**Kick-off memo: sliding bevel**

Joiners and site carpenters need to copy an angle from one surface to another, then scribe it or set a saw by it. We will make a sliding bevel for them, sold through hardware shops at a middle price. Cost matters, but the tool must look and feel worth keeping. Plan for 20,000 a year.

**Use**
- Any angle from 0 to 180 degrees between blade and stock. From 15 to 165 degrees must be available at every extension.
- At least 80 mm of slide. With the blade square and fully out, at least 150 mm of either long edge clear of the stock.
- Slackened, the blade has no more than 0.25 mm of side play.
- Long blade edges straight within 0.15 mm and parallel within 0.2 mm.
- One broad face lies flat on the work, and the lock never stands past the stock's long edges.

**Loads**
- Locked by hand, without tools, at no more than 1 N m.
- The setting holds against 10 N in the plane of the blade, 150 mm from the pivot.
- The blade springs back from 10 N pushed sideways at its tip.
- It survives a 1 m drop onto concrete.

**Carrying**
- It folds with the blade's point inside the stock, and fits a pocket 300 mm long and 35 mm wide.
- No more than 180 g.

**Environment and service**
- Damp workshops, vans, dust and glue.
- Loose fasteners are standard metric sizes that any hardware shop can replace.

**Making it**

We have a normal hand-tool maker's shop and supply base: presswork, turning, milling, grinding, woodworking, assembly and finishing in house, with castings, forgings, mouldings, cold-headed parts, heat treatment, plating and catalogue hardware from regular suppliers.

**Design reasoning**

**What has to hold, and how hard**

The setting load is 10 N at 150 mm, or 1.5 N m about the pivot. Friction on the blade will resist it, because teeth or notches would limit the angles. With two friction faces, a mean radius of about 9 mm and a coefficient of 0.3, the clamp force is 1,500 / (2 × 0.3 × 9) = 280 N. The fingers may give 1 N m. On an M5 thread that makes about 1 / (0.2 × 0.005) = 1,000 N. An oily blade, at a coefficient of 0.1, would need about 830 N of it.

I put the clamp at the pivot, as a bolt with a wing nut. The alternative is a knob at the butt that pulls a rod, which keeps the nose clear. But the folded blade fills the middle of the stock, so the rod would have to run inside a cheek 9.2 mm thick. A 4 mm rod hole would leave only 2.6 mm of wood on each side along most of the stock. The wing nut is also a catalogue part. Its wings span just under 26 mm, so on a 27 mm stock they stay within the long edges at any angle.

**One bar with a slit**

The stock could be two cheeks riveted to a spacer. That means more pieces, and edges to line up afterwards. I saw a slit into one bar instead and leave the butt solid. The cheeks are then leaves that close on the blade and spring open again. Each moves 0.1 mm. Taking a cheek as 27 × 9.2 mm, about 107 mm long, with 11 GPa along the grain, this costs only about 5 N of the clamp force.

A solid aluminium bar would stand the damp better. The stock holds 69 cm³ of material, which is 185 g in aluminium, and the other pieces weigh about 97 g. That breaks the 180 g limit. In rosewood the same volume is about 58 g. Rosewood is dense and hard enough to keep a reference edge, and it suits a tool meant to be kept. The stock is 161 × 27 × 20 mm, with the grain along its length.

**Slide, reach and folding**

The blade is nominally 230 mm long and 25 mm wide, with one round end and one 45 degree point. Its slot is 5.4 mm wide and 102.4 mm long. On a 5 mm bolt that gives 97.4 mm of slide. Fully out and square, the shorter edge stands 192.5 − 13.5 = 179 mm clear of the stock.

A stock that swallowed the whole blade would have to be about 262 mm long. It would add some 43 g, which takes the tool past the mass limit, and it would be clumsy against short edges. I house only the pointed part. The slotted tail stays outside, about 100 mm beyond the nose, and the folded tool is 262 mm long. The exposed tail is the price of a short stock, but its end is round.

The slit's floor slants at 45 degrees to match the blade's end, so it stops the folding blade flush, with the point 1 mm inside the edge. On the near edge a second saw cut runs on to 107 mm behind the pivot. Without it, the tail could swing in to 180 degrees only with the blade drawn further out: with the bolt 90 mm from the centre of the round end, the tail reaches 102.5 mm from the pivot, and the slanted floor meets that edge at 94.5 mm.

**The blade itself**

Sideways bending decides the steel. Take 10 N at the tip, 217 mm from the pivot, on the two 9.8 mm webs beside the slot. At 1.4 mm thick the stress is 6 × 2,170 / (19.6 × 1.4²) = 340 MPa. Mild steel would stay bent. Spring steel strip at 44 HRC yields above 1,000 MPa.

I buy the strip already hardened and tempered. Quenching a long slotted blank would bow it, and straightening 20,000 a year is poor work. The blade is pierced and blanked in a compound die, which wants one thickness, wide webs and small radii at the point. Then the long edges are ground, since a blanked edge is no straightedge, and the blade is brushed, blacked and oiled. The slit is 1.6 mm wide, which leaves 0.2 mm of play.

**Keeping the clamp off the wood**

A 10 mm washer over the 8 mm hole in the wood would bear on 28 mm², which is 35 MPa at 1,000 N. That would crush the wood across the grain. So the nose gets a brass plate on each face, 1.8 mm thick and 30 mm long. The nose is thinned to 12 mm over the plates, with a cove of 15 mm radius up to full thickness. This sinks the 3.3 mm bolt head 0.7 mm below the rear face, and the tool lies flat.

The rear plate has a square hole that keys the bolt, so the nut can be turned with one hand. The front plate has a 5.5 mm round hole. Two more brass plates, 15 mm long, guard the faces of the butt.

The pivot bolt is a stock M5 × 20 carriage bolt to DIN 603. A special bolt could have a flatter head and a smooth shank, but no hardware shop could replace it. The carriage bolt's tall head sets the thickness of the stock: at 17 mm it would stand 0.8 mm proud of the rear face. Its square neck, up to 4.1 mm long, passes through the rear plate and ends 1.1 mm short of the slit, and the 8 mm hole in the wood clears the neck's corners. The thread runs almost up to the neck, so the blade slides and turns on its crests. That feels a little rougher than a plain shank, and the crests will wear, but the nut never runs on that stretch. Nothing bottoms while the cheeks close by 0.2 mm. At 1,000 N the thread carries 1,000 / 14.2 = 70 MPa.

**Making and assembling**

The plates are pierced and blanked, or cropped, from C260 strip, a brass that takes cold working. They are left oversize. The stock is planed, its seats are routed right across, and the hole is drilled. Epoxy holds the plates, in a jig that fences the wood and lines up the plates' pivot holes on a pin while it cures. Only then are brass and wood dressed together, so they finish flush without tight tolerances on either. The slit is sawn next with a 125 mm saw. The stock is sanded and lacquered with a shim in the slit, because lacquer there would use up the play.

The bolt is bought in plain steel and brass plated to match the plates. The washer is an ISO 7089 M5 and the wing nut a standard cold-forged M5, both bought in brass.

At final assembly the blade goes into the slit, the bolt enters from the rear until its neck seats, and the washer and nut follow. Each tool is then slid, swung, locked and folded.

**Check against the memo**

- Angles: met. Every angle from 0 to 180 degrees can be set, but not at one extension. Fully out, the blade stops at about 12 degrees; pushed home, it opens to 169. So 15 to 165 is free at every extension.
- Slide and reach: met, 97.4 mm and 179 mm against 80 and 150.
- Side play: 0.2 mm as drawn, but not yet shown in production. The limit of 0.25 mm leaves 0.05 mm for the strip, the saw cut and the wood's movement. Their tolerances must be set and summed before release, and the slit needs gauging.
- Edge straightness and parallelism: to be tested on ground blades.
- Flat back and clear long edges: met. The wings can stand about 4 mm past the nose tip when turned that way.
- Hand locking and holding: met by calculation on a dry blade. The 280 N clamp needs only about 0.3 N m on the wings. At 1 N m on the nut it holds 5.4 N m. But the blade is sold oiled, and at a friction of 0.1 it holds 1.8 N m only if the pressure spreads evenly to the blade's edges. Below a mean radius of 7.5 mm it misses, so the spread under the 10 mm washer must be worked out, and the washer widened if it falls short.
- Sideways push: met, 340 MPa against a yield above 1,000.
- Drop: to be tested. The end grain between the butt plates has no metal guard. If it splits, the two plates must become one cap over the end.
- Folding and pocket: met, 262 × 27 mm in 300 × 35, with the point inside.
- Mass: met, about 156 g of the 180 allowed.
- Damp, dust and glue: to be tested. The wood will move across the grain against the bonded brass, and the slit is unlacquered. That movement over the 27 mm width must first be checked against what the epoxy can take.
- Standard fasteners: met. The carriage bolt, washer and wing nut are all stock M5.
- Middle price and 20,000 a year: not costed. Part prices, shop times and a supply of rosewood with its CITES permits are still to be settled.

One habit to accept: with the nut more than five turns clear of the washer, the bolt can drop 4.1 mm and its neck leaves the square hole. A thumb on the head puts it back.

design.py (build123d, millimetres) builds the pieces and their assembly, and ends with product, the parts list, where each made piece names the folder of its shop programs. Its other words: bodies: what moves as one, the first standing still; joins: how the copies of a body hold; joints: a tree, each at 0 in the pose drawn; after: joints that move first; holds_by: the pair that keeps a setting, or hand, or load; stops: copies that meet at the end of a range; order: each copy with the way it comes from, and how far; show: about six seconds of the product at work; stands: false if it is held, hung or bolted down; comes_out: pulls right out; yearly: how many are made in a year; spec: the ratings, loads, sizes and flows of such a product; turn: leaves its place by turning.

FILE: design.py
"""Sliding bevel: a slotted steel blade in a brass-faced rosewood stock, locked by a wing nut."""
from math import radians, sqrt, tan

from build123d import *


# Stock: x runs from the pivot toward the butt, z from the middle of the slit
STOCK_L, STOCK_W, STOCK_T = 161, 27, 20
NOSE_X = -9
NOSE_R = STOCK_W / 2
NOSE_T = 12  # over both plates
BUTT_X = NOSE_X + STOCK_L
COVE_R = 15
SLIT_W = 1.6
SLIT_END = 107  # on the near edge
SAW_R, SAW_Y = 62.5, 35  # the slit is sawn from both edges, with the arbor this far from the middle
PIVOT_HOLE = 8  # clears the corners of the bolt's square neck

# Brass plates: bonded oversize, then dressed flush and lacquered with the wood
PLATE_T = 1.8
PIVOT_PLATE_L, BUTT_PLATE_L = 30, 15
SHOULDER_X = NOSE_X + PIVOT_PLATE_L
SEAT_Z = NOSE_T / 2 - PLATE_T
BOLT_HOLE = 5.5
KEY_HOLE, KEY_R = 5.7, 0.3  # square hole in the rear plate

# Blade: x runs from the centre of the round end toward the point
BLADE_L, BLADE_W = 230, 25
BLADE_T = 1.4  # 0.2 of play in the slit
POINT_ANGLE = 45
POINT_R = 0.3  # the die's corners
POINT_X = BLADE_L - BLADE_W / 2
SLOT_W = 5.4
SLOT_RUN = 97  # between the centres of its ends

# Pivot bolt, bought: DIN 603 M5 x 20 carriage bolt; z runs from under the head
THREAD, PITCH = 5, 0.8  # M5 coarse
BOLT_L, THREAD_L = 20, 15  # threaded almost to the neck
HEAD_D, HEAD_H, HEAD_R = 13.5, 3.3, 10.7  # domed, and lies below the stock's rear face
NECK_W, NECK_H = 5.5, 4.1  # square neck, at its largest; ends short of the slit
TIP_CHAMFER = 0.5

# Bought: ISO 7089 M5 washer and cold-forged M5 wing nut with low wings
WASHER_BORE, WASHER_D, WASHER_T = 5.3, 10, 1
BOSS_D, BOSS_TOP_D, BOSS_H, BOSS_R = 9, 8, 5, 0.5
WING_T = 2.5
WING_BELLY_R, WING_TIP_R, WING_EDGE_R = 6, 1.5, 0.6
WING = [(3, 0.5), (12, 0.5), (13, 7.5), (8.5, 8), (3, 3.5)]  # radius, height

# Setting
BLADE_ANGLE = 44
BOLT_IN_SLOT = 90  # from the round end's centre
NUT_ANGLE = -33
MID = STOCK_T / 2  # height of the slit above the bench


def nose_outline(length):
    """The stock's plan from its round nose back, with the pivot at the origin."""
    with BuildSketch(mode=Mode.PRIVATE) as outline:
        with Locations((NOSE_X + NOSE_R, 0)):
            Circle(NOSE_R)
            Rectangle(length - NOSE_R, STOCK_W, align=(Align.MIN, Align.CENTER))
    return outline.sketch


def floor_x(y):
    """The slit's floor: the slanted end of the blade, pushed home and folded flush, seats on it."""
    return POINT_X - SLOT_RUN + (y - BLADE_W / 2) / tan(radians(POINT_ANGLE))


def run_out():
    """Centre of the saw cut from the near edge, which clears the blade's heel."""
    return SLIT_END - sqrt(SAW_R ** 2 - (SAW_Y - STOCK_W / 2) ** 2), -SAW_Y


def make_stock():
    with BuildPart() as stock:
        extrude(nose_outline(STOCK_L), amount=STOCK_T / 2, both=True)
        # Thinned nose, cove and plate seats, alike on both faces
        with BuildSketch(Plane.XZ):
            with Locations((SHOULDER_X, NOSE_T / 2 + COVE_R)):
                Circle(COVE_R)
            with Locations((SHOULDER_X, SEAT_Z)):
                Rectangle(PIVOT_PLATE_L, STOCK_T, align=(Align.MAX, Align.MIN))
            with Locations((BUTT_X, STOCK_T / 2)):
                Rectangle(BUTT_PLATE_L, PLATE_T, align=Align.MAX)
            mirror(about=Plane.XZ)
        extrude(amount=STOCK_W, both=True, mode=Mode.SUBTRACT)
        # Slit
        with BuildSketch():
            y = STOCK_W / 2
            Polygon((NOSE_X, -y), (floor_x(-y), -y), (floor_x(y), y), (NOSE_X, y), align=None)
            with Locations(run_out()):
                Circle(SAW_R)
        extrude(amount=SLIT_W / 2, both=True, mode=Mode.SUBTRACT)
        Hole(PIVOT_HOLE / 2)
    return stock.part


def make_front_plate():
    with BuildPart() as plate:
        extrude(nose_outline(PIVOT_PLATE_L), amount=PLATE_T)
        Hole(BOLT_HOLE / 2)
    return plate.part


def make_rear_plate():
    with BuildPart() as plate:
        with BuildSketch():
            add(nose_outline(PIVOT_PLATE_L))
            RectangleRounded(KEY_HOLE, KEY_HOLE, KEY_R, mode=Mode.SUBTRACT)
        extrude(amount=PLATE_T)
    return plate.part


def make_butt_plate():
    with BuildPart() as plate:
        Box(BUTT_PLATE_L, STOCK_W, PLATE_T, align=(Align.MAX, Align.CENTER, Align.MIN))
    return plate.part


def make_blade():
    y = BLADE_W / 2
    with BuildPart() as blade:
        with BuildSketch() as outline:
            Circle(y)
            Polygon((0, -y), (POINT_X - BLADE_W / tan(radians(POINT_ANGLE)), -y), (POINT_X, y), (0, y), align=None)
            fillet(outline.vertices().sort_by(Axis.X)[-2:], POINT_R)
            with Locations((SLOT_RUN / 2, 0)):
                SlotCenterToCenter(SLOT_RUN, SLOT_W, mode=Mode.SUBTRACT)
        extrude(amount=BLADE_T / 2, both=True)
    return blade.part


def make_bolt():
    with BuildPart() as bolt:
        with BuildSketch(Plane.XZ):
            with Locations((0, HEAD_R - HEAD_H)):
                Circle(HEAD_R)
            Rectangle(HEAD_D / 2, HEAD_D, align=(Align.MIN, Align.MAX), mode=Mode.INTERSECT)
            Polygon((0, 0), (THREAD / 2, 0), (THREAD / 2, BOLT_L - TIP_CHAMFER),
                    (THREAD / 2 - TIP_CHAMFER, BOLT_L), (0, BOLT_L), align=None)
        revolve(axis=Axis.Z)
        with BuildSketch():
            RectangleRounded(NECK_W, NECK_W, KEY_R)
        extrude(amount=NECK_H)
    return bolt.part


def make_washer():
    with BuildPart() as washer:
        Cylinder(WASHER_D / 2, WASHER_T, align=(Align.CENTER, Align.CENTER, Align.MIN))
        Hole(WASHER_BORE / 2)
    return washer.part


def make_wing_nut():
    with BuildPart() as nut:
        with BuildSketch(Plane.XZ) as wing:
            Polygon(*WING, align=None)
            corners = wing.vertices().sort_by(Axis.X)
            fillet(corners[3], WING_BELLY_R)
            fillet([corners[2], corners[4]], WING_TIP_R)
        extrude(amount=WING_T / 2, both=True)
        fillet(nut.edges().filter_by(Plane.XZ), WING_EDGE_R)
        mirror(about=Plane.YZ)
        Cone(BOSS_D / 2, BOSS_TOP_D / 2, BOSS_H, align=(Align.CENTER, Align.CENTER, Align.MIN))
        fillet(nut.edges().filter_by_position(Axis.Z, BOSS_H, BOSS_H).filter_by(Plane.XY), BOSS_R)
        Hole(THREAD / 2)
    return nut.part


if __name__ == "__main__":
    butt_plate = make_butt_plate()
    assembly = Compound(children=[
        Pos(0, 0, MID) * make_stock(),  # Stock-1
        Pos(0, 0, MID + SEAT_Z) * make_front_plate(),  # Front plate-1
        Pos(0, 0, MID - NOSE_T / 2) * make_rear_plate(),  # Rear plate-1
        Pos(BUTT_X, 0, STOCK_T - PLATE_T) * butt_plate,  # Butt plate-1
        Pos(BUTT_X, 0, 0) * butt_plate,  # Butt plate-2
        Pos(0, 0, MID) * Rot(0, 0, BLADE_ANGLE) * Pos(-BOLT_IN_SLOT, 0, 0) * make_blade(),  # Blade-1
        Pos(0, 0, MID - NOSE_T / 2) * make_bolt(),  # Pivot bolt-1
        Pos(0, 0, MID + NOSE_T / 2) * make_washer(),  # Washer-1
        Pos(0, 0, MID + NOSE_T / 2 + WASHER_T) * Rot(0, 0, NUT_ANGLE) * make_wing_nut(),  # Wing nut-1
    ])

PLATES = ["Front plate-1", "Rear plate-1", "Butt plate-1", "Butt plate-2"]
PIVOT = [0, 0, MID]
ALONG = Vector(1, 0, 0).rotate(Axis.Z, BLADE_ANGLE)
PLAY = (SLOT_W - THREAD) / 2
SLIDE = [BOLT_IN_SLOT - SLOT_RUN - PLAY, BOLT_IN_SLOT + PLAY]
# The slit's floor ends the swing both ways; these are its ends at the drawn extension, and the first closes in as the blade is drawn out.
# Pushed home, the blade folds the last 4 degrees and stops flush, but opens only to 169 degrees, where its tail meets the floor
SWING = [-39.7, 302.1]
SLACK = 180  # half a turn of the nut frees the blade
NUT_RUN = BOLT_L - NOSE_T - WASHER_T
NUT_OFF = 360 * NUT_RUN / PITCH

product = {
    "name": "Sliding bevel",
    "yearly": 20000,
    "pieces": {
        "Stock": {"folder": "stock", "material": "rosewood", "finish": "acacia"},
        "Front plate": {"folder": "front_plate", "material": "brass C260", "finish": "brass"},
        "Rear plate": {"folder": "rear_plate", "material": "brass C260", "finish": "brass"},
        "Butt plate": {"folder": "butt_plate", "material": "brass C260", "finish": "brass"},
        "Blade": {"folder": "blade", "material": "spring steel", "finish": "blackened steel"},  # hardened and tempered strip, 44 HRC
        "Pivot bolt": {"bought": "DIN603 M5x20", "material": "steel", "finish": "brass",
                       "threads": [{"male": True, "d": THREAD, "pitch": PITCH, "from": [0, 0, BOLT_L - THREAD_L], "to": [0, 0, BOLT_L]}]},
        "Washer": {"bought": "ISO7089 M5", "material": "brass", "finish": "brass"},
        "Wing nut": {"bought": "cold-forged brass wing nut M5", "material": "brass", "finish": "brass", "grams": 4,
                     "threads": [{"male": False, "d": THREAD, "pitch": PITCH, "from": [0, 0, 0], "to": [0, 0, BOSS_H]}]},
    },
    "bodies": {"blade": ["Blade-1"], "stock": ["Stock-1", *PLATES, "Washer-1"], "bolt": ["Pivot bolt-1"], "nut": ["Wing nut-1"]},
    "joins": [[plate, "Stock-1", "glue"] for plate in PLATES],
    "joints": [
        # The nut bends each cheek 0.1 onto the blade, and friction keeps the setting; the cheeks are drawn unbent
        {"name": "set", "type": "turn-slide", "on": "blade", "moves": "stock", "at": PIVOT, "axis": -ALONG, "about": [0, 0, -1],
         "range": {"slide": SLIDE, "turn": SWING},
         "after": {"lock": SLACK}, "holds_by": ["Stock-1", "Blade-1"]},
        # The keyed bolt floats endwise as far as the nut is backed off; a thumb on its head puts it back
        {"name": "draw", "type": "slide", "on": "stock", "moves": "bolt", "at": PIVOT, "axis": [0, 0, -1],
         "range": [0, NUT_RUN], "after": {"lock": NUT_OFF}, "holds_by": "hand"},
        {"name": "lock", "type": "screw", "on": "bolt", "moves": "nut", "at": PIVOT, "axis": [0, 0, 1], "pitch": PITCH,
         "range": [0, NUT_OFF], "comes_out": True},
    ],
    "stops": [
        *[{"joint": "set.slide", "at": end, "between": ["Pivot bolt-1", "Blade-1"]} for end in SLIDE],
        *[{"joint": "set.turn", "at": end, "between": ["Stock-1", "Blade-1"]} for end in SWING],
        {"joint": "draw", "at": 0, "between": ["Pivot bolt-1", "Rear plate-1"]},
        {"joint": "draw", "at": NUT_RUN, "between": ["Wing nut-1", "Washer-1"]},
        {"joint": "lock", "at": 0, "between": ["Wing nut-1", "Washer-1"]},
    ],
    "order": [  # a jig fences the wood and pins both pivot plates while the epoxy cures; the stock is then dressed, slit and lacquered
        {"put": ["Stock-1"]},
        {"put": ["Front plate-1", "Butt plate-1"], "from": [0, 0, 1], "travel": 15},
        {"put": ["Rear plate-1", "Butt plate-2"], "from": [0, 0, -1], "travel": 15},
        {"put": ["Blade-1"], "from": ALONG.rotate(Axis.Z, 90), "travel": 60},
        {"put": ["Pivot bolt-1"], "from": [0, 0, -1], "travel": 30},
        {"put": ["Washer-1"], "from": [0, 0, 1], "travel": 15},
        {"put": ["Wing nut-1"], "from": [0, 0, 1], "travel": 15},
    ],
    "show": [
        {"move": {"lock": SLACK}, "seconds": 0.7},
        {"move": {"set.turn": SWING[0]}, "seconds": 1},
        {"move": {"set.turn": 90 - BLADE_ANGLE}, "seconds": 1.2},
        {"move": {"set.slide": BOLT_IN_SLOT}, "seconds": 1.4},
        {"move": {"set.turn": 135 - BLADE_ANGLE}, "seconds": 1},
        {"move": {"lock": 0}, "seconds": 0.7},
    ],
    "stands": False,  # held in the hand
    "spec": {"grams": 160, "loads": [{"joint": "set.turn", "newton_metres": 1.5}, {"joint": "lock", "newton_metres": 1}]},
}
